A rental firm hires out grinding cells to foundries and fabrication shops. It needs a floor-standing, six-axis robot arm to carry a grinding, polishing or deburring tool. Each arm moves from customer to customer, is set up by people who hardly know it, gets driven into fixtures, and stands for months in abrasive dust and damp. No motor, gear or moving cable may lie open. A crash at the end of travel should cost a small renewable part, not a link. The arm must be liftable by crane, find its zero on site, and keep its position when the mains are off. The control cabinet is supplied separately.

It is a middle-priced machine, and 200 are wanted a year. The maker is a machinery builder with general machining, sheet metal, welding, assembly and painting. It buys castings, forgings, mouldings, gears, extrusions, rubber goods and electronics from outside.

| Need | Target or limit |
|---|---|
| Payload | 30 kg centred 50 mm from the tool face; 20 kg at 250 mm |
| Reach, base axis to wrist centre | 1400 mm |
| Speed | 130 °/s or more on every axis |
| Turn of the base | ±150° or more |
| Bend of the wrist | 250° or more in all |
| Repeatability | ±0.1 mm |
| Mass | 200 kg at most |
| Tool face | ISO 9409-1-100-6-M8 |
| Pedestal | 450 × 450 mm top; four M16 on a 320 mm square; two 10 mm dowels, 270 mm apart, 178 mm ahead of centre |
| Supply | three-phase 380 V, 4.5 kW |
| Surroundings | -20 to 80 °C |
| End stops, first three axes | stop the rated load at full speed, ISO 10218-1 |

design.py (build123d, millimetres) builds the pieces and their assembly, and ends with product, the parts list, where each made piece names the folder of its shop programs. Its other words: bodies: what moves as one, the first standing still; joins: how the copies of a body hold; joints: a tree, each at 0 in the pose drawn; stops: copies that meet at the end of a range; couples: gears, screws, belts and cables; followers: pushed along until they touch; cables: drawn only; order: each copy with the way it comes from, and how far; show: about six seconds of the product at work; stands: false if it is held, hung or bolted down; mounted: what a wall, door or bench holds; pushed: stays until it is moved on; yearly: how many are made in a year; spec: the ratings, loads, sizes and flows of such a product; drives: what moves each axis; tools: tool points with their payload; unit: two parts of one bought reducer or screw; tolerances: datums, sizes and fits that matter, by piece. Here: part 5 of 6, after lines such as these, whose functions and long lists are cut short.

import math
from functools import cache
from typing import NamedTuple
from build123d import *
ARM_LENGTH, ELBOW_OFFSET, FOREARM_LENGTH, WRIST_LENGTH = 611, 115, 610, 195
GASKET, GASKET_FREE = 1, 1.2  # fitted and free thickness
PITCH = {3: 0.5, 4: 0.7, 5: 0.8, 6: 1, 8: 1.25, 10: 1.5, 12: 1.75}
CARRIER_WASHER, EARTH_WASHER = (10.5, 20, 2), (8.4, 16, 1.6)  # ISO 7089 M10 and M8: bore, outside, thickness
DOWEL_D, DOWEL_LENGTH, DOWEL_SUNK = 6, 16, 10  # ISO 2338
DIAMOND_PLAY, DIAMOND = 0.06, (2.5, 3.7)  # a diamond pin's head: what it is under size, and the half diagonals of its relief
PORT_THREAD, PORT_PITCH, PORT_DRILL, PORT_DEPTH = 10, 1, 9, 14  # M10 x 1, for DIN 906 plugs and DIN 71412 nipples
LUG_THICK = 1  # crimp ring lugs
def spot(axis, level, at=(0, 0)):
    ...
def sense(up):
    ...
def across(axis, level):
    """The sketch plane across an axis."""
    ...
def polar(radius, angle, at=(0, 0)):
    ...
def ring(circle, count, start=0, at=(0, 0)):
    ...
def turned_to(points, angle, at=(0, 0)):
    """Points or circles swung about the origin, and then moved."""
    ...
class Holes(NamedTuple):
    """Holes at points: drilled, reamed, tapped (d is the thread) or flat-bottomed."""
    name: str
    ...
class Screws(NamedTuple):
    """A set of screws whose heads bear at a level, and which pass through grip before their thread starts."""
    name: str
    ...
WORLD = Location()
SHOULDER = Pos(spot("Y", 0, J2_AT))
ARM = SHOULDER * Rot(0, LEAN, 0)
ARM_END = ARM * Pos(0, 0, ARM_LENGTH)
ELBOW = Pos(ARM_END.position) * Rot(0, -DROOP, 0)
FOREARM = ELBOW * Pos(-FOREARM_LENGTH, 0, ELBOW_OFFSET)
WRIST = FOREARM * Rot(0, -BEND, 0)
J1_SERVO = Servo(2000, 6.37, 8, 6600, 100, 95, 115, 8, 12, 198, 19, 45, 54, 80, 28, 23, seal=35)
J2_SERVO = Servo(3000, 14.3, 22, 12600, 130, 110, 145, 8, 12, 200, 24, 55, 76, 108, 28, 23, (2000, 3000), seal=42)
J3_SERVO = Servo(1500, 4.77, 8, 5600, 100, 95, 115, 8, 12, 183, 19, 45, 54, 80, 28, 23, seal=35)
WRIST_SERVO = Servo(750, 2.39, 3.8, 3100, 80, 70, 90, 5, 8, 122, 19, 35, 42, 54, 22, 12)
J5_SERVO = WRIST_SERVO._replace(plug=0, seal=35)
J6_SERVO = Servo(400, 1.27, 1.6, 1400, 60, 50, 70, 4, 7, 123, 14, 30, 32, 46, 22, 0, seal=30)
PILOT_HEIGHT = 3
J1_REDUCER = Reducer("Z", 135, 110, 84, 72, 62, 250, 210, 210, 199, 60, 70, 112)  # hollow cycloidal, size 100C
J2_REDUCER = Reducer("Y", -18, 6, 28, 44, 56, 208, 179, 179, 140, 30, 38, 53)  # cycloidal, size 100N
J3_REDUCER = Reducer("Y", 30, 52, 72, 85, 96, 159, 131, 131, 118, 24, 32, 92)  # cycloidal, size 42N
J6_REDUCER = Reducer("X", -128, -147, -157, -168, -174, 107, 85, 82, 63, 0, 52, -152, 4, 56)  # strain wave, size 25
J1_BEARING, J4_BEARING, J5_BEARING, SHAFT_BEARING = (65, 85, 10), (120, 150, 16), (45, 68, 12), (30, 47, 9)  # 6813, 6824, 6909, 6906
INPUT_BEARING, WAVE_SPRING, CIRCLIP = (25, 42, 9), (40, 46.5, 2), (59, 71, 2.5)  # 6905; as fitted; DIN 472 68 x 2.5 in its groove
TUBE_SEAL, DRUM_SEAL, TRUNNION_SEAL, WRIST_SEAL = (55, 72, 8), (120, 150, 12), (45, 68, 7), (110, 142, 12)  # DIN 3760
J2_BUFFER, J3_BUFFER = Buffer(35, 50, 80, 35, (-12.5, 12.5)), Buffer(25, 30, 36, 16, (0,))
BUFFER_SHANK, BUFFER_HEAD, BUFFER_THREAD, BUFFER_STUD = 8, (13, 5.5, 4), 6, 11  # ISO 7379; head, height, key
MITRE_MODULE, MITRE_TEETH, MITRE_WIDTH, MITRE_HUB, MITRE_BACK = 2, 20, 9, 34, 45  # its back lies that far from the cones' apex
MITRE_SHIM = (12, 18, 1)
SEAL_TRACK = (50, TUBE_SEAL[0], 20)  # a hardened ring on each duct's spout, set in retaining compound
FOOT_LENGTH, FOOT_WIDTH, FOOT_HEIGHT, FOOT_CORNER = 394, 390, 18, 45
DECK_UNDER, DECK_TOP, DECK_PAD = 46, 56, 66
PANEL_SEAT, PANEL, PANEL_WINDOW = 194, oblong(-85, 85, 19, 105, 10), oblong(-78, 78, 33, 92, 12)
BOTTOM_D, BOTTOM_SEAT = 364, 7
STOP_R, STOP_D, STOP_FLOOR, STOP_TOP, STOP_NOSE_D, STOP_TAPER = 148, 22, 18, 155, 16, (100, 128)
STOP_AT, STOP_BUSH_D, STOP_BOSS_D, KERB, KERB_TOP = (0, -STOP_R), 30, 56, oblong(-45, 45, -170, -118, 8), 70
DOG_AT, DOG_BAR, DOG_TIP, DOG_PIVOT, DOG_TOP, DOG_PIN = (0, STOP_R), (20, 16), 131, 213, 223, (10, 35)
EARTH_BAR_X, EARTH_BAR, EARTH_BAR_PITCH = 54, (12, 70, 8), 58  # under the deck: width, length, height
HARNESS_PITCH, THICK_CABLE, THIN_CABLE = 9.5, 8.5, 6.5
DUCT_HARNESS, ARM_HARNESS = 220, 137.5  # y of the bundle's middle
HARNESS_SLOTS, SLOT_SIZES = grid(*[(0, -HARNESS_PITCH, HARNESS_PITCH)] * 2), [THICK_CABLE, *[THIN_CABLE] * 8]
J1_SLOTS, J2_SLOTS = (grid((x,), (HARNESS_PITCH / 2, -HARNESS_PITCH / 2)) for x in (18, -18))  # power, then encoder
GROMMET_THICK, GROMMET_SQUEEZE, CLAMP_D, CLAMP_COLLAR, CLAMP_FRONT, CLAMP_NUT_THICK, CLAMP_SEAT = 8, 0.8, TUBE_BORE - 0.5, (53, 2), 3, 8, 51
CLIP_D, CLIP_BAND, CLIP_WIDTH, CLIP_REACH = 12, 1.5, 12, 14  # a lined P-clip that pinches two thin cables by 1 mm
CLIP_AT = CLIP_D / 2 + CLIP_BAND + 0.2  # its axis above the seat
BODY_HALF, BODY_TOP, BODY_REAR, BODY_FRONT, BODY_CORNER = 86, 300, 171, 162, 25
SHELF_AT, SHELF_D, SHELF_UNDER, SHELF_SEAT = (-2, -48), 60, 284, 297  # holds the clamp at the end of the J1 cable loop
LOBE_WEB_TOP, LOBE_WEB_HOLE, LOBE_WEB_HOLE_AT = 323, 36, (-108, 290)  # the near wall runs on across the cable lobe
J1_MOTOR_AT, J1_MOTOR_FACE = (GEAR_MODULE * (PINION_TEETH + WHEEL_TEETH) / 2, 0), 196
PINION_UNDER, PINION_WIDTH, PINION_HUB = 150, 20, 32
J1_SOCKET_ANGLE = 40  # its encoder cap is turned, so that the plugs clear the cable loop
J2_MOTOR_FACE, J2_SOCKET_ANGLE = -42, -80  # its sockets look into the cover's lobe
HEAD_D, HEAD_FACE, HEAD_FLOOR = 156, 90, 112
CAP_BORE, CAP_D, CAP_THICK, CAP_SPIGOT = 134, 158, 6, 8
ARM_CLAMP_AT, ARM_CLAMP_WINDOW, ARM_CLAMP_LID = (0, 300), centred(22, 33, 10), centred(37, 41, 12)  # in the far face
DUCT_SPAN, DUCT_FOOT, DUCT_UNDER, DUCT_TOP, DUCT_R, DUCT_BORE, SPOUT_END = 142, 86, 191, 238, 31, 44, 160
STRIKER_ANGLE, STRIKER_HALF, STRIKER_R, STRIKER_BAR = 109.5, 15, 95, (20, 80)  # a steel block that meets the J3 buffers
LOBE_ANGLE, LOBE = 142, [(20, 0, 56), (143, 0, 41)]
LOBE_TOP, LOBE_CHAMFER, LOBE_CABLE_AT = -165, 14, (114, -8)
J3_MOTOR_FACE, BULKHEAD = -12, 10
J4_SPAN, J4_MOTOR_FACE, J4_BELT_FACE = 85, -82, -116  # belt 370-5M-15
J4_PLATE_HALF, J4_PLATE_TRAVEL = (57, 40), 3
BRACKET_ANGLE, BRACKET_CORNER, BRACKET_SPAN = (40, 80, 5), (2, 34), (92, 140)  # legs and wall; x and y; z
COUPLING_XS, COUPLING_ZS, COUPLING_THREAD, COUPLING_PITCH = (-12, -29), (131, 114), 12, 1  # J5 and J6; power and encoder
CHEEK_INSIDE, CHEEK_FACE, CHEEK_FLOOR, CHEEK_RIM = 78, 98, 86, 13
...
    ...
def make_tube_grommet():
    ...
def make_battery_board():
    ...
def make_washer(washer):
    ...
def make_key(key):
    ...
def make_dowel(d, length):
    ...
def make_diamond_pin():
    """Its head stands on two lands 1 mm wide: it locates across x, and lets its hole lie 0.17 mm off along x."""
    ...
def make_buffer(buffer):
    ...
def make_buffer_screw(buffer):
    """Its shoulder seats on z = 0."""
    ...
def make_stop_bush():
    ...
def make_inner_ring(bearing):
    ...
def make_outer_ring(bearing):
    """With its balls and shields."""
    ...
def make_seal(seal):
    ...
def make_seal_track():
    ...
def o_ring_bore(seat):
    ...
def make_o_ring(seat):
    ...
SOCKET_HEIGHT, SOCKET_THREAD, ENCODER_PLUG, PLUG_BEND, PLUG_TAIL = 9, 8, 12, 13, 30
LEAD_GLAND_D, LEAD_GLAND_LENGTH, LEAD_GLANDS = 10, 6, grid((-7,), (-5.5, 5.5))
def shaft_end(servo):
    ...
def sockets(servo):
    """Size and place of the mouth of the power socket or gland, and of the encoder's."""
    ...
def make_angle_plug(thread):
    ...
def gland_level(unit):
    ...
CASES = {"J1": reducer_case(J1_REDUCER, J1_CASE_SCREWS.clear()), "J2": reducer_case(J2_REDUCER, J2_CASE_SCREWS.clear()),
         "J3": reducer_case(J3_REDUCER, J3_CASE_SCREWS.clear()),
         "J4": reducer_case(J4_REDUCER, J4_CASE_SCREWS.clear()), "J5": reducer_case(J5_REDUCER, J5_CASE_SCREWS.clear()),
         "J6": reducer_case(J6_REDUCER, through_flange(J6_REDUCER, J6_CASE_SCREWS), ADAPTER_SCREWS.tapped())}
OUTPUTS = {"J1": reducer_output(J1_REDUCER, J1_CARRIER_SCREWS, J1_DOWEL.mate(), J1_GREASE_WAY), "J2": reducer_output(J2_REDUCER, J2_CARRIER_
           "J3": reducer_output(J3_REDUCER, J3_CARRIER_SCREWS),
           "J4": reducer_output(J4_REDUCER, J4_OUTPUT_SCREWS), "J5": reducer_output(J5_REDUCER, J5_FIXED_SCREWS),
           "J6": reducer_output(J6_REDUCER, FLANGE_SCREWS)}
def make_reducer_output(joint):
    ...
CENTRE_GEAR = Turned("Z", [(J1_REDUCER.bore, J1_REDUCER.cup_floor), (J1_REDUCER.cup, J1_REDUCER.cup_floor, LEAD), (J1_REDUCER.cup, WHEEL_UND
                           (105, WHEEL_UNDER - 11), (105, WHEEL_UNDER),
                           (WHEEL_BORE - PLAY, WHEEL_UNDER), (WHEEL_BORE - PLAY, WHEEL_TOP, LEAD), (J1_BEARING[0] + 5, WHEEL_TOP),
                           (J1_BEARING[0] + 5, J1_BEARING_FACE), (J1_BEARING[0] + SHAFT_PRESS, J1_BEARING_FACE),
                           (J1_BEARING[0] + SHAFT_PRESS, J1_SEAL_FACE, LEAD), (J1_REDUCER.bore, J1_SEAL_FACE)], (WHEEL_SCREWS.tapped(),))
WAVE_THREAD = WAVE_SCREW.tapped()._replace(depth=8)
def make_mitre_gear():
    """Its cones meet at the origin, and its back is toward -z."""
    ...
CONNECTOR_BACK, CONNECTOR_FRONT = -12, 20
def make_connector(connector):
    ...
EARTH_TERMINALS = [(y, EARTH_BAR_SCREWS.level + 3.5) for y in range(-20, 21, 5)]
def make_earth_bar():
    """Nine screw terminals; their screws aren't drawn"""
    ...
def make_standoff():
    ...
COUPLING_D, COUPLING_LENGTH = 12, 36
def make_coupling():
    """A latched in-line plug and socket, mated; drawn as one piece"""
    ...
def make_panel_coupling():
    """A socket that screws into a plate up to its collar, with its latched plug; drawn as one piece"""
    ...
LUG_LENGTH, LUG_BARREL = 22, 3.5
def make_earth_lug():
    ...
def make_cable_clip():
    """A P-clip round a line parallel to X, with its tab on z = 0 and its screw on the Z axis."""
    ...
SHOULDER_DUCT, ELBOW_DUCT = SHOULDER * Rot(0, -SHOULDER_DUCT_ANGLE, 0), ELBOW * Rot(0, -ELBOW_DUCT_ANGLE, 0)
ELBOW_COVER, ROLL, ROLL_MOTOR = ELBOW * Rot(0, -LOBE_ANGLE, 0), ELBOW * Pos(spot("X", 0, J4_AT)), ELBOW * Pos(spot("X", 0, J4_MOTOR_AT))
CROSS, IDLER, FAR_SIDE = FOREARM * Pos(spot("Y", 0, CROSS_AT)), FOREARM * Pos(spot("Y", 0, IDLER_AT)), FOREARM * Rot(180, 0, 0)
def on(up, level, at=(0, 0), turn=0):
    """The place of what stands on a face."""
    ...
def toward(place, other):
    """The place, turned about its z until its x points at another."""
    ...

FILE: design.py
def lying(axis, level):
    return across(axis, level).location


def squeezed(up, level):
    """The place of a gasket on a face."""
    return lying(up, level + sense(up) * GASKET / 2) * Pos(0, 0, -GASKET_FREE / 2)


STRIKER = ELBOW * Rot(0, -STRIKER_ANGLE, 0)
PINION_PLACE, J1_MOTOR = on("+Z", PINION_UNDER, J1_MOTOR_AT), on("-Z", J1_MOTOR_FACE, J1_MOTOR_AT, 180)
J2_MOTOR, J3_MOTOR = SHOULDER * on("+Y", J2_MOTOR_FACE, turn=-J2_SOCKET_ANGLE), ELBOW_COVER * on("+Y", J3_MOTOR_FACE)
J4_MOTOR, J5_MOTOR, J6_MOTOR = ROLL_MOTOR * on("-X", J4_MOTOR_FACE, turn=90), FOREARM * on("-X", J5_MOTOR_FACE), WRIST * on("-X", J6_MOTOR_FACE)
J4_MOTOR_PULLEY_PLACE, J4_INPUT_PULLEY_PLACE = ROLL_MOTOR * on("+X", J4_BELT_FACE, turn=-90), ROLL * on("-X", J4_PULLEY_SCREWS.level)
J1_ENCODER, MITRE_GEARS = J1_MOTOR * Rot(0, 0, J1_SOCKET_ANGLE), (CROSS * on("-X", 0), CROSS * on("+Y", 0, turn=-90))
J1_PLUGS, J2_PLUGS, J3_PLUGS, J4_PLUGS, J5_GLANDS, J6_GLANDS = (
    [motor * place for _, place in sockets(servo)]
    for motor, servo in ((J1_ENCODER, J1_SERVO), (J2_MOTOR, J2_SERVO), (J3_MOTOR, J3_SERVO), (J4_MOTOR, WRIST_SERVO), (J5_MOTOR, J5_SERVO),
                         (J6_MOTOR, J6_SERVO)))
PLATE_LUG = on("-X", PLATE_EARTH_SCREW.below(LUG_THICK), PLATE_EARTH_SCREW.points[0])
ARM_LUG = ARM_END * on("+Y", HEAD_FLOOR, ARM_EARTH_SCREW.points[0], -ARM_EARTH_ANGLE)

# ------------------------------------------------------------------ cables
BEND_RADIUS = 3.2  # diameters
CONNECTOR_PINS = PLATE_FACE + GASKET + CONNECTOR_BACK
CHEEK_HARNESS, WRIST_HARNESS, PAIR = CHEEK_FACE + CLIP_AT, WRIST_BOSS_END - CLIP_AT, THIN_CABLE / 2
PANEL_COUPLINGS = [[ELBOW * on("-Y", BRACKET_CORNER[1] + COUPLING_LENGTH / 2, (x, z)) for x in COUPLING_XS] for z in COUPLING_ZS]
CHEEK_COUPLINGS = [FOREARM * on("-X", (sum(CLIP_XS) + COUPLING_LENGTH) / 2, (CHEEK_HARNESS + way * 6.5, 0)) for way in (1, -1)]  # J6's own
CLIP_SEATS = [*(FOREARM * on("+Y", CHEEK_FACE, p) for p in CLIP_SCREWS.points),
              *(FOREARM * on("+Z", -CLIP_AT, p, turn) for p, turn in zip(BRIDGE_CLIP_SCREWS.points, (0, J6_CLIP_ANGLE))),
              *(ELBOW * on("-X", BRACKET_FACE - 2 * CLIP_BAND * k, BRACKET_CLIP_SCREW.points[0], 180 * (1 - k)) for k in (0, 1)),
              WRIST * on("-Y", WRIST_BOSS_END, WRIST_CLIP_SCREW.points[0])]
CLAMP_SEATS = on("+Z", CLAMP_SEAT), on("-Z", SHELF_SEAT, SHELF_AT)
LOOP_TOP, LOOP_LEAN = 422, 18  # the J1 loop stands up under the hood
ELBOW_LOOP, ELBOW_LOOP_ENDS, ELBOW_LOOP_TOP = -50, (18, -68), 224  # the J4 loop stands up beside its motor: y, x, z
# The J5 loop winds round the trunnion
CHEEK_COIL = [(63, 0), (21, 50), (-21, 50), (-50, 21), (-50, -21), (-21, -51), (21, -51), (45, -31), (45, 0)]


def cable(d, finish, *legs):
    """A cable through the corners of its legs (body, place, corner, ...), each corner rounded."""
    points = [(body, (place * Pos(p)).position) for body, place, *leg in legs for p in leg]
    ways = [(b[1] - a[1]).normalized() for a, b in zip(points, points[1:])]
    through = [(*points[0], ways[0])]
    for (body, at), before, after in zip(points[1:], ways, ways[1:]):
        lead = BEND_RADIUS * d * math.tan(math.radians(before.get_angle(after) / 2))
        through += [(body, at - before * lead, before), (body, at + after * lead, after)] if lead > 0.2 else [(body, at, after)]
    through.append((*points[-1], ways[-1]))
    return {"d": d, "finish": finish, "through": [[body, [round(v, 2) for v in at], [round(v, 4) for v in way]] for body, at, way in through]}


def from_connector(pin, slot):
    """From a pin of a connector, under the base's deck and up the J1 tube."""
    (y, z), (u, v) = pin, slot
    low = 16.5 + 0.3 * u
    return "base", WORLD, (CONNECTOR_PINS, y, z), (CONNECTOR_PINS - 20, y, z), (105, (y + 2 * v) / 3, low), (u, v, low), (u, v, DECK_PAD)


def into_plug(body, place, straight):
    return body, place, (PLUG_TAIL + straight, 0, PLUG_BEND), (PLUG_TAIL, 0, PLUG_BEND)


def over_loop(slot, down_to):
    """From the tube up under the hood, over, and down through the shelf's grommet."""
    u, v = slot
    x, y = SHELF_AT[0] + u, SHELF_AT[1] - v
    return ("turret", WORLD, (u, v, BODY_TOP), (u, v + LOOP_LEAN, BODY_TOP + 50), (u, v + LOOP_LEAN, LOOP_TOP + v), (x, y, LOOP_TOP + v),
            (x, y, down_to))


def to_arm(pin, slot):
    """On through the turret and the shoulder duct, and up the arm through its clamp."""
    a, b = slot
    return [from_connector(pin, (a, -b)), (*over_loop((a, -b), 230 - a), (SHOULDER_DUCT_AT[0] + b, SHELF_AT[1] + b, 248 - a)),
            ("turret", SHOULDER_DUCT, (DUCT_SPAN + a, 20, b), (DUCT_SPAN + a, DUCT_HARNESS + a, b), (-a, DUCT_HARNESS + a, b)),
            ("upper arm", ARM, (b, ARM_HARNESS + a, a), (b, ARM_HARNESS + a, ARM_CLAMP_AT[1] + 30))]


def to_elbow(pin, slot, *ys):
    """On through the elbow duct, and into the elbow."""
    a, b = slot
    return [*to_arm(pin, (a, -b)), ("upper arm", ARM_END, (-b, ARM_HARNESS + a, -a)),
            ("elbow", ELBOW_DUCT, (-a, DUCT_HARNESS + a, b), *((DUCT_SPAN + a, y, b) for y in (DUCT_HARNESS + a, *ys)))]


def through_j4(k, n, y, z):
    """From a coupling through its clip, up beside the J4 motor, down to the J4 axis and into the liner; n is 0 for J5 and 1 for J6."""
    way, side, (rear, front) = (1, -1)[n], ELBOW_LOOP - 7 * k, ELBOW_LOOP_ENDS
    x, clip, height = (ELBOW.inverse() * CLIP_SEATS[4 + k] * Pos(0, CLIP_REACH, CLIP_AT - way * PAIR)).position
    down, top = front - 3.5 * way, ELBOW_LOOP_TOP + 3.5 * way
    return [("elbow", PANEL_COUPLINGS[k][n], (0, 0, COUPLING_LENGTH), (0, 0, COUPLING_LENGTH + 9.5)),
            ("elbow", ELBOW, (x, clip + 15.5, height), (x, side, height), (x, side, 166), (rear + 5.5 * way, side, top), (down, side, top)),
            ("elbow", ROLL, (down, side, z), (down, y, z), (LINER_END - FOREARM_LENGTH - 10, y, z))]


def motor_cables(k, pins, thick, finish):
    """The power cables (k = 0) or the encoder cables."""
    way = (1, -1)[k]
    j1, j2, (j3, j4, j5, j6) = J1_SLOTS[k], J2_SLOTS[k], (HARNESS_SLOTS[n] for n in ((0, 8, 1, 3), (2, 6, 4, 5))[k])
    round_motor, (gland_y, gland_z), pair = 240 - 5 * way, LEAD_GLANDS[k], PAIR * way
    (lobe_x, lobe_z), j3_y = turned_to([(LOBE_CABLE_AT[0], LOBE_CABLE_AT[1] - 6 * way)], LOBE_ANGLE)[0], 51 - 5 * way
    level, cheek, slant = CHEEK_HARNESS + pair, CHEEK_COUPLINGS[k], lambda y: (sum(J6_CLIP_AT) - y, y, pair)
    return [
        cable(thick, finish, from_connector(pins[0], j1),
              (*over_loop(j1, round_motor), *((x, y, round_motor) for x, y in ((66, -60), (116, -60), (149, -27), (149, 27), (116, 60)))),
              ("turret", WORLD, (68, 62, round_motor + 26)), into_plug("turret", J1_PLUGS[k], 48)),
        cable(thick, finish, from_connector(pins[1], j2), (*over_loop(j2, 250), (-62, SHELF_AT[1] - 6 * way, 254),
                                                           *((LOBE_WEB_HOLE_AT[0] + 6 * way, y, LOBE_WEB_HOLE_AT[1]) for y in (-56, -110))),
              into_plug("turret", J2_PLUGS[k], 20)),
        cable(thick, finish, *to_elbow(pins[2], j3, j3_y), ("elbow", ELBOW, (lobe_x, j3_y, 139), *((lobe_x, y, lobe_z) for y in (j3_y, -92))),
              into_plug("elbow", J3_PLUGS[k], 18)),
        cable(THIN_CABLE, finish, *to_elbow(pins[3], j4, 40), into_plug("elbow", J4_PLUGS[k], 30.5 + 4.5 * way)),
        *(cable(THIN_CABLE, finish, *to_elbow(pin, slot, 78), ("elbow", place, (0, 0, -11.5), (0, 0, 0)))
          for pin, slot, place in zip(pins[4:], (j5, j6), PANEL_COUPLINGS[k])),
        cable(THIN_CABLE, finish, *through_j4(k, 0, gland_y, pair), ("forearm", FOREARM, (J5_CLIP_AT[0] - 9, gland_y, pair)),
              ("forearm", J5_GLANDS[k], (0, 0, 3.5), (0, 0, 0))),
        cable(THIN_CABLE, finish, *through_j4(k, 1, 6, pair),
              ("forearm", FOREARM, slant(6), slant(J6_PASS), (212, J6_PASS, 1.4 * pair), (212 + 1.4 * pair, level, 0), (CLIP_XS[1] - 11, level, 0)),
              ("forearm", cheek, (0, 0, -5), (0, 0, 0))),
        cable(THIN_CABLE, finish, ("forearm", cheek, (0, 0, COUPLING_LENGTH), (0, 0, COUPLING_LENGTH + 5)),
              ("forearm", FOREARM, (CLIP_XS[0] + 11, level, 0), *((x, level, z) for x, z in CHEEK_COIL), (-pair, level, 0)),
              ("wrist", WRIST, (0, WRIST_HARNESS, pair), (WRIST_CLIP_X + 27, WRIST_HARNESS, pair), (WRIST_CLIP_X + 27, gland_y, -gland_z)),
              ("wrist", J6_GLANDS[k], (0, 0, 0)))]

def harness():
    power, signal = ring(32, 6, 30, POWER.at), ring(17, 6, 30, SIGNAL.at)
    into_lug = lambda body, place, straight: (body, place, (LUG_LENGTH + straight, 0, LUG_BARREL), (LUG_LENGTH, 0, LUG_BARREL))
    bar = lambda y, z: ("base", WORLD, (EARTH_BAR_X + EARTH_BAR[0] / 2, y, z), (68, 0.7 * y, z), (118, 0.7 * y + 6, z - 2))
    to_pin = lambda y, z: ("base", WORLD, (CONNECTOR_PINS - 18, y, z), (CONNECTOR_PINS, y, z))
    earths = [*((2.5, pin) for pin in ring(42, 6, 30, POWER.at)), *((4, pin) for pin in ring(14, 2, 0, POWER.at))]
    plug = (BOARD_BACK - 7, BOARD_AT[0] + BOARD_PLUG[0], BOARD_AT[1])
    return [*motor_cables(0, power, THICK_CABLE, "orange rubber"), *motor_cables(1, signal, THIN_CABLE, "green rubber"),
            *(cable(d, "yellow plastic", bar(*terminal), to_pin(*pin)) for (d, pin), terminal in zip(earths, EARTH_TERMINALS[1:])),
            cable(4, "yellow plastic", bar(*EARTH_TERMINALS[0]), ("base", WORLD, (160, 31, 34)), into_lug("base", PLATE_LUG, 15)),
            cable(THIN_CABLE, "yellow rubber", *to_arm(POWER.at, HARNESS_SLOTS[8]), ("upper arm", ARM_LUG, (62, 0, 14)),
                  into_lug("upper arm", ARM_LUG, 8)),
            cable(3, "red plastic", ("base", WORLD, plug, (150, *plug[1:]), (150, *SIGNAL.at), (CONNECTOR_PINS, *SIGNAL.at)))]


# ------------------------------------------------------------------ the list of pieces
GREEN, BLACK, ZINC, BARE = "#6cc030 paint", "blackened steel", "zinc steel", "aluminium"
CAST_ALUMINIUM, ALUMINIUM, SHEET_STEEL, RUBBER = "aluminium A356", "aluminium 6061-T6", "mild steel S235", "rubber NBR"
MADE = {
    "Base": ("cast iron", GREEN), "Turret": ("ductile iron", GREEN),
    **dict.fromkeys(("Hood", "Shoulder cover", "Upper arm", "Duct", "Elbow", "Elbow lid", "Elbow cover", "Fork", "Side cover", "Wrist"),
                    (CAST_ALUMINIUM, GREEN)),
    **dict.fromkeys(("Arm cap", "Roll drum", "Nose ring"), (ALUMINIUM, GREEN)),
    **dict.fromkeys(("J5 carrier", "J6 adapter", "J4 motor pulley", "J4 input pulley", "J5 pulley"), (ALUMINIUM, BARE)),
    **dict.fromkeys(("Cable tube", "Trunnion", "Input shaft", "Cross shaft", "Idler stud"), ("steel C45", "steel")),
    **dict.fromkeys(("Pinion", "Wheel"), ("case-hardening steel 16MnCr5", "steel")),
    "Neck": ("steel C45", GREEN), "Tool flange": ("steel C45", BLACK), "Cable liner": ("acetal (POM)", "white plastic"),
    "Contact sleeve": ("acetal (POM)", "white plastic"),
    **dict.fromkeys(("Bottom plate", "Motor plate", "Retainer", "Pulley washer", "Pinion washer"), (SHEET_STEEL, ZINC)),
    "Connector plate": (SHEET_STEEL, GREEN), "Duct lid": (SHEET_STEEL, GREEN), "Dark ring": (SHEET_STEEL, BLACK),
    **dict.fromkeys(("Bottom gasket", "Panel gasket", "Hood gasket", "Shoulder gasket", "Elbow gasket", "Lid gasket", "Duct gasket", "Side gasket",
                     "Cable grommet"), (RUBBER, "black rubber")),
    "Battery board": ("FR4", "green plastic"), "Battery door": (SHEET_STEEL, GREEN),
    **dict.fromkeys(("Door gasket", "Connector gasket", "Tube grommet", "Signal gasket"), (RUBBER, "black rubber")),
    "Stop pin": ("alloy steel 42CrMo4", BLACK), "Striker": ("steel C45", BLACK),
    "Stop dog": ("alloy steel 42CrMo4", BLACK), "Stop cap": ("steel C45", BLACK),
    **dict.fromkeys(("Clamp plate", "Clamp nut plate", "Coupling bracket"), (ALUMINIUM, BARE)),
    **dict.fromkeys(("Arm grommet", "Clamp gasket"), (RUBBER, "black rubber")), "Clamp lid": (SHEET_STEEL, GREEN), "Clip bridge": (SHEET_STEEL, ZINC)}
SCREW_SETS = [value for value in globals().copy().values() if isinstance(value, Screws) and value is not ROLL_OUTPUT_SCREWS]
SERVOS = {"J1": J1_SERVO, "J2": J2_SERVO, "J3": J3_SERVO, "J4": WRIST_SERVO, "J5": J5_SERVO, "J6": J6_SERVO}
REDUCER_NAMES = {"J1": ("hollow cycloidal reducer, size 100C, 980 N m, ratio 36.75 at the case", (4700, 13800, 1000)),
                 "J2": ("cycloidal reducer, size 100N, 1000 N m, ratio 121", (3600, 9100, 300)),
                 "J3": ("cycloidal reducer, size 42N, 412 N m, ratio 126", (1450, 4650, 200)),
                 "J4": ("hollow strain wave reducer, size 32, ratio 80", (950, 1650, 500)),
                 "J5": ("strain wave reducer, size 32, ratio 80", (650, 800, 250)),
                 "J6": ("strain wave reducer, size 25, ratio 120", (750, 600, 150))}  # grams of case, output and input
INPUTS = {"J1": "J1 centre gear", "J2": "J2 input gear", "J3": "J3 input gear", "J4": "J4 wave generator", "J5": "J5 wave generator",
          "J6": "J6 wave generator"}
INPUT_THREADS = {"J1": CENTRE_GEAR.cuts, "J4": [J4_PULLEY_SCREWS.tapped()], "J5": [WAVE_THREAD]}


def bought(name, material, finish, grams, threads=()):
    return {"bought": name, "material": material, "finish": finish, "grams": grams, **({"threads": list(threads)} if threads else {})}


def thread(male, d, pitch, start, end, place=WORLD):
    return {"male": male, "d": d, "pitch": pitch, "from": tuple((place * Pos(0, 0, start)).position), "to": tuple((place * Pos(0, 0, end)).position)}


def tapped(features):
    return [t for f in features if isinstance(f, Holes) and f.kind == "tap" for t in f.threads()]


def drive_pieces(joint):
    servo, (reducer, grams) = SERVOS[joint], REDUCER_NAMES[joint]
    motor = (f"AC servo motor {servo.watts} W, {servo.torque} N m, {servo.rpm[0]} rpm rated, {servo.rpm[1]} at most, class F, "
             f"24 V brake {servo.brake} N m, absolute encoder that reads the winding's temperature{', flying leads' * (not servo.plug)}"
             f"{', IP65 with FKM shaft oil seal' * bool(servo.seal)}, for {joint}")
    plugs = [thread(True, d, 1, 0, -SOCKET_THREAD, place) for d, place in sockets(servo) if servo.plug]
    return {f"{joint} stator": bought(motor, "steel", "dark grey paint", round(0.62 * servo.grams)),
            f"{joint} rotor": bought(motor, "steel", "steel", round(0.2 * servo.grams), tapped([shaft_end(servo)])),
            f"{joint} brake": bought(motor, "steel", "dark grey paint", round(0.14 * servo.grams)),
            f"{joint} encoder": bought(motor, "aluminium", "#b02020 paint", round(0.04 * servo.grams), plugs),
            **({f"{joint} shaft seal": bought(motor, "rubber FKM", "#5a3a28 rubber", 5)} if servo.seal else {}),
            f"{joint} reducer case": bought(reducer, "steel", "steel", grams[0], tapped(CASES[joint].cuts)),
            f"{joint} reducer output": bought(reducer, "steel", "steel", grams[1], tapped(OUTPUTS[joint].cuts)),
            INPUTS[joint]: bought(reducer, "steel", "steel", grams[2], tapped(INPUT_THREADS.get(joint, ())))}


def bearing_pieces(name, number, sizes, grams):
    sold = "ball bearing {}-2RS, {} x {} x {}".format(number, *sizes)
    return {f"{name} inner ring": bought(sold, "steel", "steel", round(0.35 * grams)),
            f"{name} outer ring": bought(sold, "steel", "steel", round(0.65 * grams))}


def buffer_pieces(name, buffer, grams, screw_grams):
    block = "counterbored polyurethane block buffer {} x {} x {}, 95 Shore A".format(*buffer)
    screw = f"shoulder screw ISO 7379 {BUFFER_SHANK} x {buffer.shoulder}, M{BUFFER_THREAD}, 12.9, with thread lock"
    return {name: bought(block, "rubber PU", "black rubber", grams),
            f"{name} screw": bought(screw, "steel", BLACK, screw_grams, [thread(True, BUFFER_THREAD, PITCH[BUFFER_THREAD], 0, -BUFFER_STUD)])}


def all_pieces():
    plug = lambda name, d, grams: bought(name, "zinc", "nickel", grams, [thread(False, d, 1, -SOCKET_THREAD, 0)])
    panel = lambda poles: bought(f"keyed screw-in panel socket M12 x 1 with its latched plug, {poles}", "zinc", "nickel", 20,
                                 [thread(True, COUPLING_THREAD, COUPLING_PITCH, COUPLING_LENGTH / 2, COUPLING_LENGTH / 2 + 6)])
    seal = lambda sizes, grams: bought("shaft seal DIN 3760 AS {} x {} x {}, FKM".format(*sizes), "rubber FKM", "#5a3a28 rubber", grams)
    return {
        **{name: {"folder": name.lower().replace(" ", "_"), "material": material, "finish": finish} for name, (material, finish) in MADE.items()},
        **{screws.name: {"bought": f"{screws.standard} M{screws.m}x{screws.length}", "finish": BLACK} for screws in SCREW_SETS},
        **{name: piece for joint in SERVOS for name, piece in drive_pieces(joint).items()},
        **bearing_pieces("Centre bearing", 6813, J1_BEARING, 130), **bearing_pieces("Wrist bearing", 6909, J5_BEARING, 130),
        **bearing_pieces("Drum bearing", 6824, J4_BEARING, 540), **bearing_pieces("Shaft bearing", 6906, SHAFT_BEARING, 46),
        **bearing_pieces("Input bearing", 6905, INPUT_BEARING, 41),
        "Wave spring": {**bought("bearing preload wave spring for a 47 bore, 3.8 free, 130 N at 2", "spring steel", "steel", 2), "flexible": True},
        "Circlip": {**bought("internal circlip DIN 472 68 x 2.5", "spring steel", BLACK, 19), "flexible": True},
        "Idler circlip": {**bought("external circlip DIN 471 30 x 1.5", "spring steel", BLACK, 3), "flexible": True},
        "Mitre shim": bought("pack of shim rings DIN 988 12 x 18, from 0.1, 0.2, 0.3, 0.5 and 1", "steel", "steel", 1),
        "Tube seal": seal(TUBE_SEAL, 22), "Drum seal": seal(DRUM_SEAL, 90), "Trunnion seal": seal(TRUNNION_SEAL, 20),
        "Wrist seal": seal(WRIST_SEAL, 85),
        **{f"{name} O-ring": {"bought": f"ORING {o_ring_bore(seat)}x{CORD}"} for name, seat in (
            ("J1", J1_REDUCER.pilot), ("J2", J2_REDUCER.pilot), ("J3", J3_REDUCER.pilot), ("J6", J6_REDUCER.pilot), ("Cap", CAP_BORE),
            ("Tube", J1_REDUCER.bore))},
        "Carrier washer": {"bought": "ISO7089 M10", "finish": BLACK}, "Earth washer": {"bought": "ISO7089 M8"},
        "Dowel": {"bought": f"ISO2338 {DOWEL_D}x{DOWEL_LENGTH}"}, "Dog pivot": {"bought": "ISO2338 {}x{}".format(*DOG_PIN)},
        "Diamond pin": bought(f"hardened diamond locating pin {DOWEL_D} x {DOWEL_LENGTH}, shank m6, head {DOWEL_D - DIAMOND_PLAY:g}",
                              "steel", "steel", 3),
        "Seal track": bought("hardened and ground ring IR {} x {} x {}".format(*SEAL_TRACK), "steel", "steel", 62),
        "Mitre gear": bought(f"hardened mitre gear, module {MITRE_MODULE}, {MITRE_TEETH} teeth, bored {J5_SERVO.shaft} with keyway", "steel", "steel",
                             120),
        "J4 belt": bought("high-power toothed belt HTD 370-5M-15, EPDM, -30 to 130 C", "rubber EPDM", "black rubber", 22),
        "J5 belt": bought("high-power toothed belt HTD 540-5M-15, EPDM, -30 to 130 C", "rubber EPDM", "black rubber", 32),
        "Key": bought("parallel key DIN 6885 A 5 x 5 x 12", "steel", "steel", 2),
        "Mitre key": bought("parallel key DIN 6885 A 6 x 6 x 18", "steel", "steel", 5),
        "Set screw": {"bought": f"ISO4026 M{SET_SCREW}x{SET_SCREW_LENGTH}"},
        **buffer_pieces("Buffer", J2_BUFFER, 143, 22), **buffer_pieces("Elbow buffer", J3_BUFFER, 27, 14),
        "Stop bush": bought("polyurethane tube 21.5 x 30.5, 92 Shore A, 52 long", "rubber PU", "black rubber", 20),
        "Port plug": bought("taper plug DIN 906 M10 x 1, with thread sealant", "steel", BLACK, 4,
                            [thread(True, PORT_THREAD, PORT_PITCH, 0, -PORT_PLUG)]),
        "Power plug": plug("keyed angle plug M23, 6 poles, 630 V 28 A", J1_SERVO.plug, 75),
        "Small power plug": plug("keyed angle plug M12, 6 poles, 630 V 8 A", WRIST_SERVO.plug, 25),
        "Encoder plug": plug("keyed angle plug M12, 8 poles, 30 V 2 A, shielded", ENCODER_PLUG, 25),
        "Power coupling": bought("keyed in-line plug and socket, 6 poles, 600 V 8 A", "nylon PA66", "black plastic", 8),
        "Encoder coupling": bought("keyed in-line plug and socket, 8 poles, 30 V 2 A, shielded", "nylon PA66", "grey plastic", 8),
        "Power panel coupling": panel("6 poles, 600 V 8 A"), "Encoder panel coupling": panel("8 poles, 30 V 2 A, shielded"),
        "Power connector": bought("panel connector MIL-DTL-5015 32-7, 28 poles 13 A and 7 poles 23 A, 500 V, earth mates first", "aluminium",
                                  "nickel", 150),
        "Signal connector": bought("panel connector MIL-DTL-38999 III 19-32, 32 poles, shielded", "aluminium", "nickel", 45),
        "Earth bar": bought("earth bar, 9 terminals for 6 mm2", "brass", "brass", 50),
        "Standoff": {"bought": f"STANDOFF M{BOARD_SCREWS.m}x{STANDOFF}"},
        "Earth lug": bought("crimp ring lug M5, 4 mm2", "copper", "tin", 2),
        "Cable clip": bought(f"rubber-lined P-clip DIN 3016, {CLIP_D} x {CLIP_WIDTH}", "steel", ZINC, 8)}


def copies(name, *numbers):
    return [f"{name}-{k}" for k in numbers or (1,)]


def each(screws, which=1):
    """The copies of one set of screws."""
    count = len(screws.points)
    return copies(screws.name, *range((which - 1) * count + 1, which * count + 1))


def named(*items):
    """Copies from names, lists of copies and sets of screws."""
    return [copy for item in items for copy in (each(item) if isinstance(item, Screws) else item if isinstance(item, list)
                                                else [item] if item[0] == "@" or item.split("-")[-1].isdigit() else copies(item))]


def direction(place, up):
    return [round(v, 6) for v in (place * Pos(spot(up, sense(up)))).position - place.position]


def put(items, place=None, up="+Z", travel=60):
    what = named(*items) if isinstance(items, tuple) else named(items)
    return {"put": what, "from": direction(place, up), "travel": travel} if place else {"put": what}


def along(item, place, *points):
    """Straight moves through points (x, z), from its place outward."""
    return {"put": [item], "path": [list((place * Pos(spot("Y", 0, p))).position - place.position) for p in points]}


def drive_in(screws, place=WORLD, which=1, travel=0):
    return put(each(screws, which), place, screws.up, screws.length + 10 + travel)


def group(name, *steps):
    return {"group": name, "steps": list(steps)}


def motor(joint):
    return tuple(f"{joint} {part}" for part in ("stator", "rotor", "brake", "encoder", *["shaft seal"] * bool(SERVOS[joint].seal)))


def motor_body(joint):
    return [copy for copy in named(*motor(joint)) if "rotor" not in copy]


def reducer(joint):
    return f"{joint} reducer case", f"{joint} reducer output"


def bearing(name, number=1):
    return f"{name} inner ring-{number}", f"{name} outer ring-{number}"


def hinge(name, carrier, body, place, up, limits=None):
    return {"name": name, "type": "hinge", "on": carrier, "moves": body, "at": [round(v, 4) for v in place.position], "axis": direction(place, up),
            **({"range": limits} if limits else {})}


def fitted(cuts, *names, in_line=()):
    """The bores that centre a reducer, a bearing or a motor. Of two in line, the first is the datum, with the face that the reducer seats on."""
    bores = {f.name: f for f in cuts if f.name in names + in_line[:2]}
    skin = lambda f, level, by=0: list(spot(f.up, level, polar(f.d / 2 + by, 90, f.at)))
    datums = {"datums": [skin(first := bores[in_line[0]], *in_line[2:]), skin(first, (first.level + first.floor) / 2)]} if in_line else {}
    # The second lies within 0.02 of the datum's axis where it is bored, and within 0.03 where it is too wide for the boring head
    zone = lambda f: {} if f.name in in_line[:1] else {"position": (0.04 if f.d <= 100 else 0.06) if f.name in in_line else 0.1}
    return {"general": "ISO 2768-mK", **datums, "features": [
        {"at": list(spot(f.up, (f.level + f.floor) / 2, f.at)), "d": f.d, "size": "H7", **zone(f), "ra": 1.6} for f in bores.values()]}


SET_SCREW_LENGTH, PORT_PLUG = 6, 8
PLUG_SEATS = [frame * side.place * Pos(0, 0, -1)
              for frame, sides in ((WORLD, TURRET_PORTS + BASE_PORTS), (ARM, ARM_PORTS), (ELBOW, ELBOW_PORTS), (WRIST, WRIST_PORTS))
              for side in sides]
SET_SCREW_SEATS = [J4_MOTOR_PULLEY_PLACE * seat * Pos(0, 0, (J4_MOTOR_PULLEY.bore - J4_MOTOR_PULLEY.hub) / 2 + SET_SCREW_LENGTH - 0.01)
                   for seat in J4_MOTOR_PULLEY.screw_places()]
SHAFT_BEARINGS = [FOREARM * on("+Y", SHAFT_BEARING_FACE), *(CROSS * on("+Y", y) for y in (SHAFT_BEARING_FACE, CROSS_BEARING_END - SHAFT_BEARING[2])),
                  *(IDLER * on("-Y", IDLER_SHOULDER - k * SHAFT_BEARING[2]) for k in (0, 1))]
DOG, ARM_CLAMP = Pos(*DOG_AT, DOG_PIVOT), ARM * Pos(spot("Y", 0, ARM_CLAMP_AT))
KEY_SEATS = [place * key.place() for place, key in ((FOREARM, PULLEY_KEY), (FOREARM, WAVE_KEY), (CROSS, PULLEY_KEY))]
ELBOW_BUFFERS = [ARM * place for place in J3_BUFFERS]
BUFFER_SCREW_SEATS, ELBOW_BUFFER_SCREW_SEATS = J2_BUFFER.screws(J2_BUFFERS), J3_BUFFER.screws(ELBOW_BUFFERS)
# Beside the J1 reducer's pilot, and beside the round dowel of each duct, stands a diamond pin
DUCT_PINS = [DUCT_DOWELS.places(frame) for frame in (SHOULDER_DUCT, ELBOW_DUCT)]
DOWEL_SEATS = [first for first, _ in DUCT_PINS] + NECK_DOWEL.places(FOREARM) + DRUM_DOWEL.places(FOREARM)
DIAMOND_SEATS = [toward(*J1_DOWEL.places(WORLD), WORLD), *(toward(second, first) for first, second in DUCT_PINS)]
PIN_HOSTS = {"Dowel": ("Turret", "Elbow", "Fork", "Roll drum"), "Diamond pin": ("Base", "Turret", "Elbow")}
WASHER_SEATS = [place * on("+Y", screws.below(CARRIER_WASHER[2]), point) for place, screws in ((ARM, J2_CARRIER_SCREWS), (ARM_END, J3_CARRIER_SCREWS))
                for point in screws.points]
WASHERS = copies("Carrier washer", *range(1, len(WASHER_SEATS) + 1))
DUCTS, CAPS, SIDES = (SHOULDER_DUCT, ELBOW_DUCT), (ARM, ARM_END), (FOREARM, FAR_SIDE)


def o_ring_seat(unit):
    return on("+" + unit.axis, unit.ahead(gland_level(unit), GLAND_WIDTH / 2))

def all_bodies():
    inner, outer = (lambda *k: copies("Shaft bearing inner ring", *k)), (lambda *k: copies("Shaft bearing outer ring", *k))
    duct = lambda k: [*(f"{name}-{k}" for name in ("Duct", "Seal track", "Duct gasket", "Duct lid", "Cable grommet")), *each(DUCT_SCREWS, k),
                      *each(DUCT_LID_SCREWS, k)]
    return {
        "base": named("Base"),
        "turret": named("Turret", "J1 reducer case", "J1 O-ring", J1_CASE_SCREWS, "Centre bearing outer ring", "Tube seal-1", motor_body("J1"),
                        J1_MOTOR_SCREWS, "Hood", "Hood gasket", HOOD_SCREWS,
                        "J2 reducer case", "J2 O-ring", J2_CASE_SCREWS, motor_body("J2"), J2_MOTOR_SCREWS, "Shoulder cover", "Shoulder gasket",
                        SHOULDER_SCREWS, duct(1),
                        copies("Port plug", 1, 2, 3, 4, 5), copies("Power plug", 1, 2), copies("Encoder plug", 1, 2), copies("Buffer", 1, 2),
                        copies("Buffer screw", 1, 2, 3, 4), "Dowel-1", "Diamond pin-2", "Clamp plate-2", "Tube grommet-2", "Clamp nut plate-2",
                        each(CLAMP_SCREWS, 2), "Stop cap", "Dog pivot", STOP_CAP_SCREWS),
        "stop dog": named("Stop dog"),
        "J1 centre gear": named("J1 centre gear", "Wheel", WHEEL_SCREWS, "Centre bearing inner ring"),
        "J1 rotor": named("J1 rotor", "Pinion", "Pinion washer", PINION_SCREW),
        "upper arm": named("Upper arm", "J2 reducer output", J2_CARRIER_SCREWS, "J3 reducer output", J3_CARRIER_SCREWS, copies("Arm cap", 1, 2),
                           copies("Cap O-ring", 1, 2), copies("Tube seal", 2, 3), each(CAP_SCREWS), each(CAP_SCREWS, 2), WASHERS, "Earth lug-2",
                           ARM_EARTH_SCREW, copies("Port plug", 7, 8), copies("Elbow buffer", 1, 2, 3, 4), copies("Elbow buffer screw", 1, 2, 3, 4),
                           "Arm grommet", "Clamp gasket", "Clamp lid", ARM_CLAMP_SCREWS),
        "J2 rotor": named("J2 rotor", "J2 input gear", J2_GEAR_SCREW),
        "elbow": named("Elbow", "J3 reducer case", "J3 O-ring", J3_CASE_SCREWS, motor_body("J3"), J3_MOTOR_SCREWS, "Elbow cover", "Elbow gasket",
                       ELBOW_COVER_SCREWS, LOBE_SCREW, "Elbow lid", "Lid gasket", LID_SCREWS, duct(2),
                       "J4 reducer case", J4_CASE_SCREWS, "Drum seal", motor_body("J4"), J4_MOTOR_SCREWS, "Motor plate", J4_PLATE_SCREWS, "J4 belt",
                       JACK_SCREWS, "Drum bearing outer ring", "Dowel-2", "Diamond pin-3", "Port plug-9", "Power plug-3", "Small power plug",
                       "Striker", STRIKER_SCREWS, copies("Encoder plug", 3, 4), "Coupling bracket", BRACKET_SCREWS,
                       copies("Power panel coupling", 1, 2), copies("Encoder panel coupling", 1, 2), copies("Cable clip", 5, 6), BRACKET_CLIP_SCREW),
        "J3 rotor": named("J3 rotor", "J3 input gear", J3_GEAR_SCREW),
        "J4 rotor": named("J4 rotor", "J4 motor pulley", copies("Set screw", 1, 2)),
        "J4 input": named("J4 wave generator", "J4 input pulley", J4_PULLEY_SCREWS),
        "forearm": named("Fork", "Neck", copies("Dark ring", 1, 2), NECK_SCREWS, "Roll drum", ROLL_SCREWS, "J4 reducer output", J4_OUTPUT_SCREWS,
                         "Cable liner", "Drum bearing inner ring", copies("Dowel", 3, 4), motor_body("J5"), J5_MOTOR_SCREWS,
                         "Power coupling", "Encoder coupling", "J5 reducer output", "J5 carrier", J5_FIXED_SCREWS, outer(1, 2, 3),
                         "Input bearing outer ring", "Wave spring", "Clip bridge", BRIDGE_SCREWS, copies("Cable clip", 3, 4), BRIDGE_CLIP_SCREWS,
                         copies("Retainer", 1, 2), RETAINER_SCREWS, each(RETAINER_SCREWS, 2), "J5 belt",
                         "Idler stud", IDLER_SCREW, inner(4, 5), "Idler circlip",
                         "Trunnion", TRUNNION_SCREWS, "Wrist bearing inner ring", copies("Cable clip", 1, 2), CLIP_SCREWS, copies("Side cover", 1, 2),
                         copies("Side gasket", 1, 2), each(SIDE_SCREWS), each(SIDE_SCREWS, 2)),
        "J5 rotor": named("J5 rotor", "Mitre shim-1", "Mitre gear-1", MITRE_SCREW),
        "J5 cross shaft": named("Cross shaft", "Mitre shim-2", "Mitre gear-2", each(MITRE_SCREW, 2), "Mitre key", "Key-3", inner(2, 3), "J5 pulley-2",
                                "Pulley washer-2", PULLEY_SCREW),
        "J5 input": named("Input shaft", "J5 wave generator", copies("Key", 1, 2), inner(1), "Input bearing inner ring", "J5 pulley-1",
                          "Pulley washer-1", WAVE_SCREW),
        "J5 idler": outer(4, 5),
        "wrist": named("Wrist", "J5 reducer case", J5_CASE_SCREWS, "Wrist bearing outer ring", "Trunnion seal", "J6 reducer case", "J6 O-ring",
                       "Nose ring", J6_CASE_SCREWS, "J6 adapter", ADAPTER_SCREWS,
                       motor_body("J6"), J6_MOTOR_SCREWS, "Wrist seal", "Port plug-10", "Circlip", "Cable clip-7", WRIST_CLIP_SCREW),
        "J6 rotor": named("J6 rotor", "J6 wave generator", J6_GEAR_SCREW),
        "flange": named("Tool flange", "J6 reducer output", FLANGE_SCREWS)}


def all_steps():
    plugs = lambda places, *names: [put(name, place, travel=20) for name, place in zip(names, places)]
    seated = lambda name, seats, *numbers, travel=20: [put(f"{name}-{k}", seats[k - 1], travel=travel) for k in numbers]
    ports, dowels = (lambda *k: seated("Port plug", PLUG_SEATS, *k)), (lambda *k: seated("Dowel", DOWEL_SEATS, *k))
    diamonds = lambda *k: seated("Diamond pin", DIAMOND_SEATS, *k)
    journals = lambda near, *far: [put(bearing("Shaft bearing", near), FOREARM, "-Y", 40), put(bearing(*far), FOREARM, "+Y", 40)]
    clips = lambda *k: seated("Cable clip", CLIP_SEATS, *k)
    geared = lambda joint, place, screw: group(f"{joint} motor", put(motor(joint)), put(INPUTS[joint], place, travel=70), drive_in(screw, place))
    sealed = lambda joint, place, up, *more: [put((*reducer(joint), *more)), put(f"{joint} O-ring", place, up, 30)]
    covered = lambda gasket, cover, place, up, travel, screws, which=1: [put(gasket, place, up, travel), put(cover, place, up, travel),
                                                                         drive_in(screws, place, which, travel)]
    return [
        put("Base"), put("Earth bar", WORLD, "-Z"), drive_in(EARTH_BAR_SCREWS, travel=50), put("Earth washer-1", WORLD),
        put("Earth washer-2", WORLD), drive_in(FOOT_EARTH_SCREW), *ports(6), *diamonds(1),
        put("Stop bush", WORLD, travel=110), put("Stop pin", WORLD, travel=110),
        group("centre gear", put("J1 centre gear"), put("Wheel", WORLD), drive_in(WHEEL_SCREWS, travel=20), put(bearing("Centre bearing"), WORLD)),
        group("J1 reducer", *sealed("J1", WORLD, "+Z"), put("@centre gear", WORLD)),
        group("turret", put("Turret"), put("Tube seal-1", WORLD, "-Z", 100),
              put("@J1 reducer", WORLD, "-Z", 100), drive_in(J1_CASE_SCREWS), *ports(1, 2, 3, 4, 5), *dowels(1), *diamonds(2)),
        put("@turret", WORLD, travel=100), drive_in(J1_CARRIER_SCREWS, travel=50),
        group("cable tube", put("Cable tube"), put("Tube O-ring", WORLD, travel=140)), put("@cable tube", WORLD, "-Z", 210),
        drive_in(TUBE_SCREWS, travel=50),
        *(step for k, seat in enumerate(CLAMP_SEATS, 1) for step in (
            group(f"clamp {k}", put(f"Clamp nut plate-{k}"), put(f"Tube grommet-{k}", seat, "-Z", 20), put(f"Clamp plate-{k}", seat, "-Z", 20),
                  drive_in(CLAMP_SCREWS, seat, k)), put(f"@clamp {k}", seat, "-Z", 80))),
        group("stop dog", put("Stop cap"), put("Stop dog", WORLD, "-Z", 30), put("Dog pivot", WORLD, "+Y", 40)),
        put("@stop dog", WORLD, travel=90), drive_in(STOP_CAP_SCREWS),
        group("J1 motor", put(motor("J1")), put("Pinion", WORLD, "-Z"), put("Pinion washer", WORLD, "-Z"), drive_in(PINION_SCREW)),
        put("@J1 motor", WORLD, travel=180), drive_in(J1_MOTOR_SCREWS, travel=200), *plugs(J1_PLUGS, "Power plug-1", "Encoder plug-1"),
        group("J2 reducer", *sealed("J2", SHOULDER, "-Y")), put("@J2 reducer", SHOULDER, "+Y", 220), drive_in(J2_CASE_SCREWS, SHOULDER, travel=180),
        geared("J2", J2_MOTOR, J2_GEAR_SCREW), put("@J2 motor", SHOULDER, "-Y", 260), drive_in(J2_MOTOR_SCREWS, SHOULDER, travel=200),
        *plugs(J2_PLUGS, "Power plug-2", "Encoder plug-2"),
        *seated("Buffer", J2_BUFFERS, 1, 2), *seated("Buffer screw", BUFFER_SCREW_SEATS, 1, 2, 3, 4, travel=100),
        group("upper arm", put("Upper arm"), *ports(7, 8), *seated("Elbow buffer", ELBOW_BUFFERS, 1, 2, 3, 4),
              *seated("Elbow buffer screw", ELBOW_BUFFER_SCREW_SEATS, 1, 2, 3, 4, travel=60)),
        put("@upper arm", ARM, "+Y", 160), put(WASHERS[:len(J2_CARRIER_SCREWS.points)], ARM, "+Y", 110), drive_in(J2_CARRIER_SCREWS, ARM, travel=110),
        group("J3 reducer", *sealed("J3", ELBOW, "-Y")), geared("J3", J3_MOTOR, J3_GEAR_SCREW),
        group("J4 reducer", put((*reducer("J4"), "J4 wave generator")), put("J4 input pulley", ROLL, "+X", 40), drive_in(J4_PULLEY_SCREWS, ROLL)),
        group("J4 motor", put(motor("J4")), put("Motor plate", ROLL, "-X"), drive_in(J4_MOTOR_SCREWS, ROLL, travel=130),
              put("J4 motor pulley", ROLL, "-X"), *seated("Set screw", SET_SCREW_SEATS, 1, 2),
              *plugs(J4_PLUGS, "Small power plug", "Encoder plug-4")),
        group("roll drum", put("Roll drum"), put("Cable liner", FOREARM, "+X", 30), *dowels(4)),
        group("elbow", put("Elbow"), put("@J3 reducer", ELBOW, "+Y", 80), drive_in(J3_CASE_SCREWS, ELBOW, travel=30),
              put("@J4 reducer", ROLL, "-X", 120), drive_in(J4_CASE_SCREWS, ROLL, travel=60),
              put(bearing("Drum bearing"), ROLL, "-X", 40), put("Drum seal", ROLL, "-X", 30), put("@roll drum", ROLL, "-X", 130),
              drive_in(J4_OUTPUT_SCREWS, ROLL, travel=60), {"put": named("J4 belt"), "in_place": "threaded"},
              put("@J3 motor", ELBOW, "-Y", 200), drive_in(J3_MOTOR_SCREWS, ELBOW, travel=180), *plugs(J3_PLUGS, "Power plug-3", "Encoder plug-3"),
              *ports(9), *dowels(2), *diamonds(3), put("Striker", STRIKER, "+Y", 30), drive_in(STRIKER_SCREWS, STRIKER)),
        put("@elbow", ELBOW, "-Y", 100), put(WASHERS[len(J2_CARRIER_SCREWS.points):], ARM, "+Y", 70), drive_in(J3_CARRIER_SCREWS, ARM_END, travel=60),
        put("Earth lug-2", ARM, "+Y", 70), drive_in(ARM_EARTH_SCREW, ARM, travel=60),
        group("J6 motor", put(motor("J6")), put("J6 adapter", WRIST, "-X"), drive_in(J6_MOTOR_SCREWS, WRIST, travel=120),
              put("J6 wave generator", WRIST, "-X"), drive_in(J6_GEAR_SCREW, J6_MOTOR)),
        group("J6 drive", *sealed("J6", WRIST, "+X"), put("@J6 motor", WRIST, "+X"), drive_in(ADAPTER_SCREWS, WRIST, travel=120)),
        group("wrist", put("Wrist"), put("@J6 drive", WRIST, "-X", 180), put("Nose ring", WRIST, "-X", 40), drive_in(J6_CASE_SCREWS, WRIST),
              put("Tool flange", WRIST, "-X", 30), drive_in(FLANGE_SCREWS, WRIST, travel=10),
              put("Cable clip-7", WRIST, "-Y", 130), drive_in(WRIST_CLIP_SCREW, WRIST, travel=110),
              put((*reducer("J5"), "J5 wave generator"), WRIST, "-Y"),
              drive_in(J5_CASE_SCREWS, WRIST, travel=20), put("Wrist seal", WRIST, "-Y", 30),
              put("Circlip", WRIST, "+Y", 30), put(bearing("Wrist bearing"), WRIST, "+Y", 30), put("Trunnion seal", WRIST, "+Y", 30), *ports(10)),
        group("J5 motor", put(motor("J5")), put("Mitre shim-1", J5_MOTOR, travel=10), put("Mitre gear-1", J5_MOTOR, travel=40),
              drive_in(MITRE_SCREW, MITRE_GEARS[0])),
        group("forearm", put("Fork"), *dowels(3), put("@J5 motor", FOREARM, "+X", 110), drive_in(J5_MOTOR_SCREWS, FOREARM, travel=140),
              put("Neck", FOREARM, "+X", 140), put("Dark ring-1", FOREARM, "+Z", 80), put("Dark ring-2", FOREARM, "-Z", 80),
              drive_in(NECK_SCREWS, FOREARM, travel=70), put("Clip bridge", FOREARM, "+X", 30), drive_in(BRIDGE_SCREWS, FOREARM),
              *clips(3, 4), drive_in(BRIDGE_CLIP_SCREWS, FOREARM)),
        put("@forearm", FOREARM, "-X", 80), drive_in(ROLL_SCREWS, FOREARM, travel=130),
        group("input shaft", put("Input shaft"), *journals(1, "Input bearing"), put(copies("Key", 1, 2), FOREARM, travel=20)),
        group("J5 carrier", put("J5 carrier"), put("@input shaft", FOREARM, "-Y", 70), put("Retainer-1", FOREARM, "-Y", 40),
              drive_in(RETAINER_SCREWS, FOREARM, travel=10)),
        group("cross shaft", put("Cross shaft"), *journals(2, "Shaft bearing", 3), put(("Key-3", "Mitre key"), FOREARM, travel=20),
              put("Wave spring", FOREARM, "+Y", 40), put("Mitre shim-2", FOREARM, "+Y", 10),
              put("Mitre gear-2", FOREARM, "+Y", 40), drive_in(MITRE_SCREW, MITRE_GEARS[1], 2)),
        group("idler", put("Idler stud"), *(put(bearing("Shaft bearing", k), FOREARM, "-Y", 30) for k in (4, 5)),
              put("Idler circlip", FOREARM, "-Y", 30)),
        put("@wrist", FOREARM, "-X", 170), put("@J5 carrier", FOREARM, "-Y", 70), put("Trunnion", FOREARM, "+Y"),
        drive_in(J5_FIXED_SCREWS, FOREARM, travel=20), drive_in(TRUNNION_SCREWS, FOREARM, travel=10),
        put("@cross shaft", FOREARM, "-Y", 110), put("Retainer-2", FOREARM, "-Y", 40), drive_in(RETAINER_SCREWS, FOREARM, 2, 20),
        put(copies("J5 pulley", 1, 2), FOREARM, "-Y", 30), {"put": named("J5 belt"), "in_place": "threaded"},
        put(copies("Pulley washer", 1, 2), FOREARM, "-Y", 20), drive_in(WAVE_SCREW, FOREARM), drive_in(PULLEY_SCREW, FOREARM),
        put("@idler", FOREARM, "-Y", 30), drive_in(IDLER_SCREW, FOREARM),
        *clips(1, 2), drive_in(CLIP_SCREWS, FOREARM, travel=20),
        put("Arm grommet", ARM, "+Y"), *covered("Clamp gasket", "Clamp lid", ARM, "+Y", 20, ARM_CLAMP_SCREWS),
        *(step for k, (cap, duct) in enumerate(zip(CAPS, DUCTS), 1) for step in (
            group(f"arm cap {k}", put(f"Arm cap-{k}"), put(f"Tube seal-{k + 1}", cap, "+Y", 20), put(f"Cap O-ring-{k}", cap, "-Y", 20)),
            put(f"@arm cap {k}", cap, "+Y", 40), drive_in(CAP_SCREWS, cap, k),
            group(f"duct {k}", put(f"Duct-{k}"), put(f"Seal track-{k}", duct, "-Y", 30)),
            put(f"@duct {k}", duct, "+Y", 120), drive_in(DUCT_SCREWS, duct, k, 140), put(f"Cable grommet-{k}", duct, "+Y"),
            *covered(f"Duct gasket-{k}", f"Duct lid-{k}", duct, "+Y", 20, DUCT_LID_SCREWS, k))),
        group("connector plate", put("Connector plate"), put(copies("Standoff", 1, 2, 3, 4), WORLD, "+X", 30),
              *covered("Connector gasket", "Power connector", WORLD, "+X", 30, POWER_SCREWS),
              put("Contact sleeve", WORLD, "-X", 40),
              *covered("Signal gasket", "Signal connector", WORLD, "+X", 30, SIGNAL_SCREWS), put("Earth lug-1", WORLD, "-X", 20),
              drive_in(PLATE_EARTH_SCREW), put("Battery board", WORLD, "-X", 30), drive_in(BOARD_SCREWS)),
        *covered("Panel gasket", "@connector plate", WORLD, "+X", 60, PANEL_SCREWS),
        *covered("Door gasket", "Battery door", WORLD, "+X", 20, DOOR_SCREWS),
        *covered("Bottom gasket", "Bottom plate", WORLD, "-Z", 20, BOTTOM_SCREWS),
        *covered("Hood gasket", "Hood", WORLD, "+Z", 170, HOOD_SCREWS),
        *covered("Shoulder gasket", "Shoulder cover", SHOULDER, "-Y", 130, SHOULDER_SCREWS),
        *covered("Elbow gasket", "Elbow cover", ELBOW, "-Y", 130, ELBOW_COVER_SCREWS), drive_in(LOBE_SCREW, ELBOW, travel=40),
        group("bracket", put("Coupling bracket"), put(copies("Power panel coupling", 1, 2) + copies("Encoder panel coupling", 1, 2), ELBOW, "+Y", 30),
              *clips(5, 6), drive_in(BRACKET_CLIP_SCREW, ELBOW)),
        along("@bracket", ELBOW, (0, 50), (80, 50)), drive_in(BRACKET_SCREWS, ELBOW),
        # The J4 motor goes in low, so that its pulley enters the slack belt, and is then drawn up
        along("@J4 motor", ELBOW, (0, -J4_PLATE_TRAVEL), (220, -J4_PLATE_TRAVEL)), drive_in(JACK_SCREWS, ELBOW),
        drive_in(J4_PLATE_SCREWS, ROLL, travel=170), {"put": named("Power coupling", "Encoder coupling"), "in_place": "threaded"},
        *covered("Lid gasket", "Elbow lid", ELBOW, "+X", 80, LID_SCREWS),
        *(step for k, side in enumerate(SIDES, 1) for step in covered(f"Side gasket-{k}", f"Side cover-{k}", side, "-Y", 40, SIDE_SCREWS, k))]


if __name__ == "__main__":
    duct, duct_lid, duct_gasket, grommet = make_duct(), make_duct_lid(), make_duct_gasket(), make_cable_grommet()
    arm_cap, cap_o_ring, tube_seal = make_arm_cap(), make_o_ring(CAP_BORE), make_seal(TUBE_SEAL)
    side_cover, side_gasket, dark_ring, clip = make_side_cover(), make_side_gasket(), make_dark_ring(), make_cable_clip()
    j5_pulley, pulley_washer, key, retainer = make_j5_pulley(), make_pulley_washer(), make_key(PULLEY_KEY), make_retainer()
    inner_ring, outer_ring, mitre_gear = make_inner_ring(SHAFT_BEARING), make_outer_ring(SHAFT_BEARING), make_mitre_gear()
    tube_grommet, standoff, coupling = make_tube_grommet(), make_standoff(), make_coupling()
    buffer, buffer_screw = make_buffer(J2_BUFFER), make_buffer_screw(J2_BUFFER)
    elbow_buffer, elbow_buffer_screw = make_buffer(J3_BUFFER), make_buffer_screw(J3_BUFFER)
    clamp_plate, clamp_nut_plate, panel_coupling, shim = make_clamp_plate(), make_clamp_nut_plate(), make_panel_coupling(), make_washer(MITRE_SHIM)
    dowel, seal_seat = make_dowel(DOWEL_D, DOWEL_LENGTH), on("-Z", PILOT_HEIGHT)
    earth_lug, earth_washer, carrier_washer, seal_track = make_earth_lug(), make_washer(EARTH_WASHER), make_washer(CARRIER_WASHER), make_seal_track()
    power_plug, angle_plug, diamond_pin = make_angle_plug(J1_SERVO.plug), make_angle_plug(ENCODER_PLUG), make_diamond_pin()
    assembly = Compound(children=[
        WORLD * make_base(),  # Base-1
        lying("Z", BOTTOM_SCREWS.level) * make_bottom_plate(),  # Bottom plate-1
        squeezed("-Z", BOTTOM_SEAT) * make_bottom_gasket(),  # Bottom gasket-1
        *BOTTOM_SCREWS.copies(WORLD),  # Bottom plate screw
        lying("X", PANEL_SEAT + GASKET) * make_connector_plate(),  # Connector plate-1
        squeezed("+X", PANEL_SEAT) * make_panel_gasket(),  # Panel gasket-1
        *PANEL_SCREWS.copies(WORLD),  # Connector plate screw
        squeezed("+X", PLATE_FACE) * Pos(POWER.at) * make_connector_gasket(),  # Connector gasket-1
        squeezed("+X", PLATE_FACE) * Pos(SIGNAL.at) * make_signal_gasket(),  # Signal gasket-1
        on("+X", PLATE_FACE + GASKET, POWER.at) * make_connector(POWER),  # Power connector-1
        on("+X", PLATE_FACE + GASKET, SIGNAL.at) * make_connector(SIGNAL),  # Signal connector-1
        on("-X", PANEL_SEAT + GASKET, POWER.at) * make_contact_sleeve(),  # Contact sleeve-1
        *POWER_SCREWS.copies(WORLD),  # Connector screw
        *SIGNAL_SCREWS.copies(WORLD),  # Signal connector screw
        *[on("-X", PLATE_FACE, p) * standoff for p in STANDOFF_POINTS],  # Standoff

        on("+X", BOARD_BACK, BOARD_AT) * make_battery_board(),  # Battery board-1
        *BOARD_SCREWS.copies(WORLD),  # Board screw
        squeezed("+X", PLATE_FACE) * Pos(BOARD_AT) * make_door_gasket(),  # Door gasket-1
        on("+X", PLATE_FACE + GASKET, BOARD_AT) * make_battery_door(),  # Battery door-1
        *DOOR_SCREWS.moved(at=BOARD_AT).copies(WORLD),  # Door screw
        *[place * earth_lug for place in (PLATE_LUG, ARM_LUG)],  # Earth lug
        *PLATE_EARTH_SCREW.copies(WORLD),  # Plate earth screw
        WORLD * make_earth_bar(),  # Earth bar-1
        *EARTH_BAR_SCREWS.copies(WORLD),  # Earth bar screw
        *[on("+Z", FOOT_HEIGHT - 1 + k * EARTH_WASHER[2], FOOT_EARTH_SCREW.points[0]) * earth_washer for k in (0, 1)],  # Earth washer
        *FOOT_EARTH_SCREW.copies(WORLD),  # Foot earth screw
        on("+Z", STOP_FLOOR, STOP_AT) * make_stop_bush(),  # Stop bush-1
        Pos(STOP_AT) * make_stop_pin(),  # Stop pin-1
        WORLD * make_cable_tube(),  # Cable tube-1
        on("+Z", TUBE_GLAND + GLAND_WIDTH / 2) * make_o_ring(J1_REDUCER.bore),  # Tube O-ring-1
        *[place * clamp_plate for place in CLAMP_SEATS],  # Clamp plate
        *[place * Pos(0, 0, CLAMP_FRONT - GROMMET_SQUEEZE / 2) * tube_grommet for place in CLAMP_SEATS],  # Tube grommet
        *[place * clamp_nut_plate for place in CLAMP_SEATS],  # Clamp nut plate
        *CLAMP_SCREWS.copies(*CLAMP_SEATS),  # Tube clamp screw
        *TUBE_SCREWS.copies(WORLD),  # Cable tube screw
        WORLD * make_reducer_output("J1"),  # J1 reducer output-1
        *J1_CARRIER_SCREWS.copies(WORLD),  # J1 carrier screw
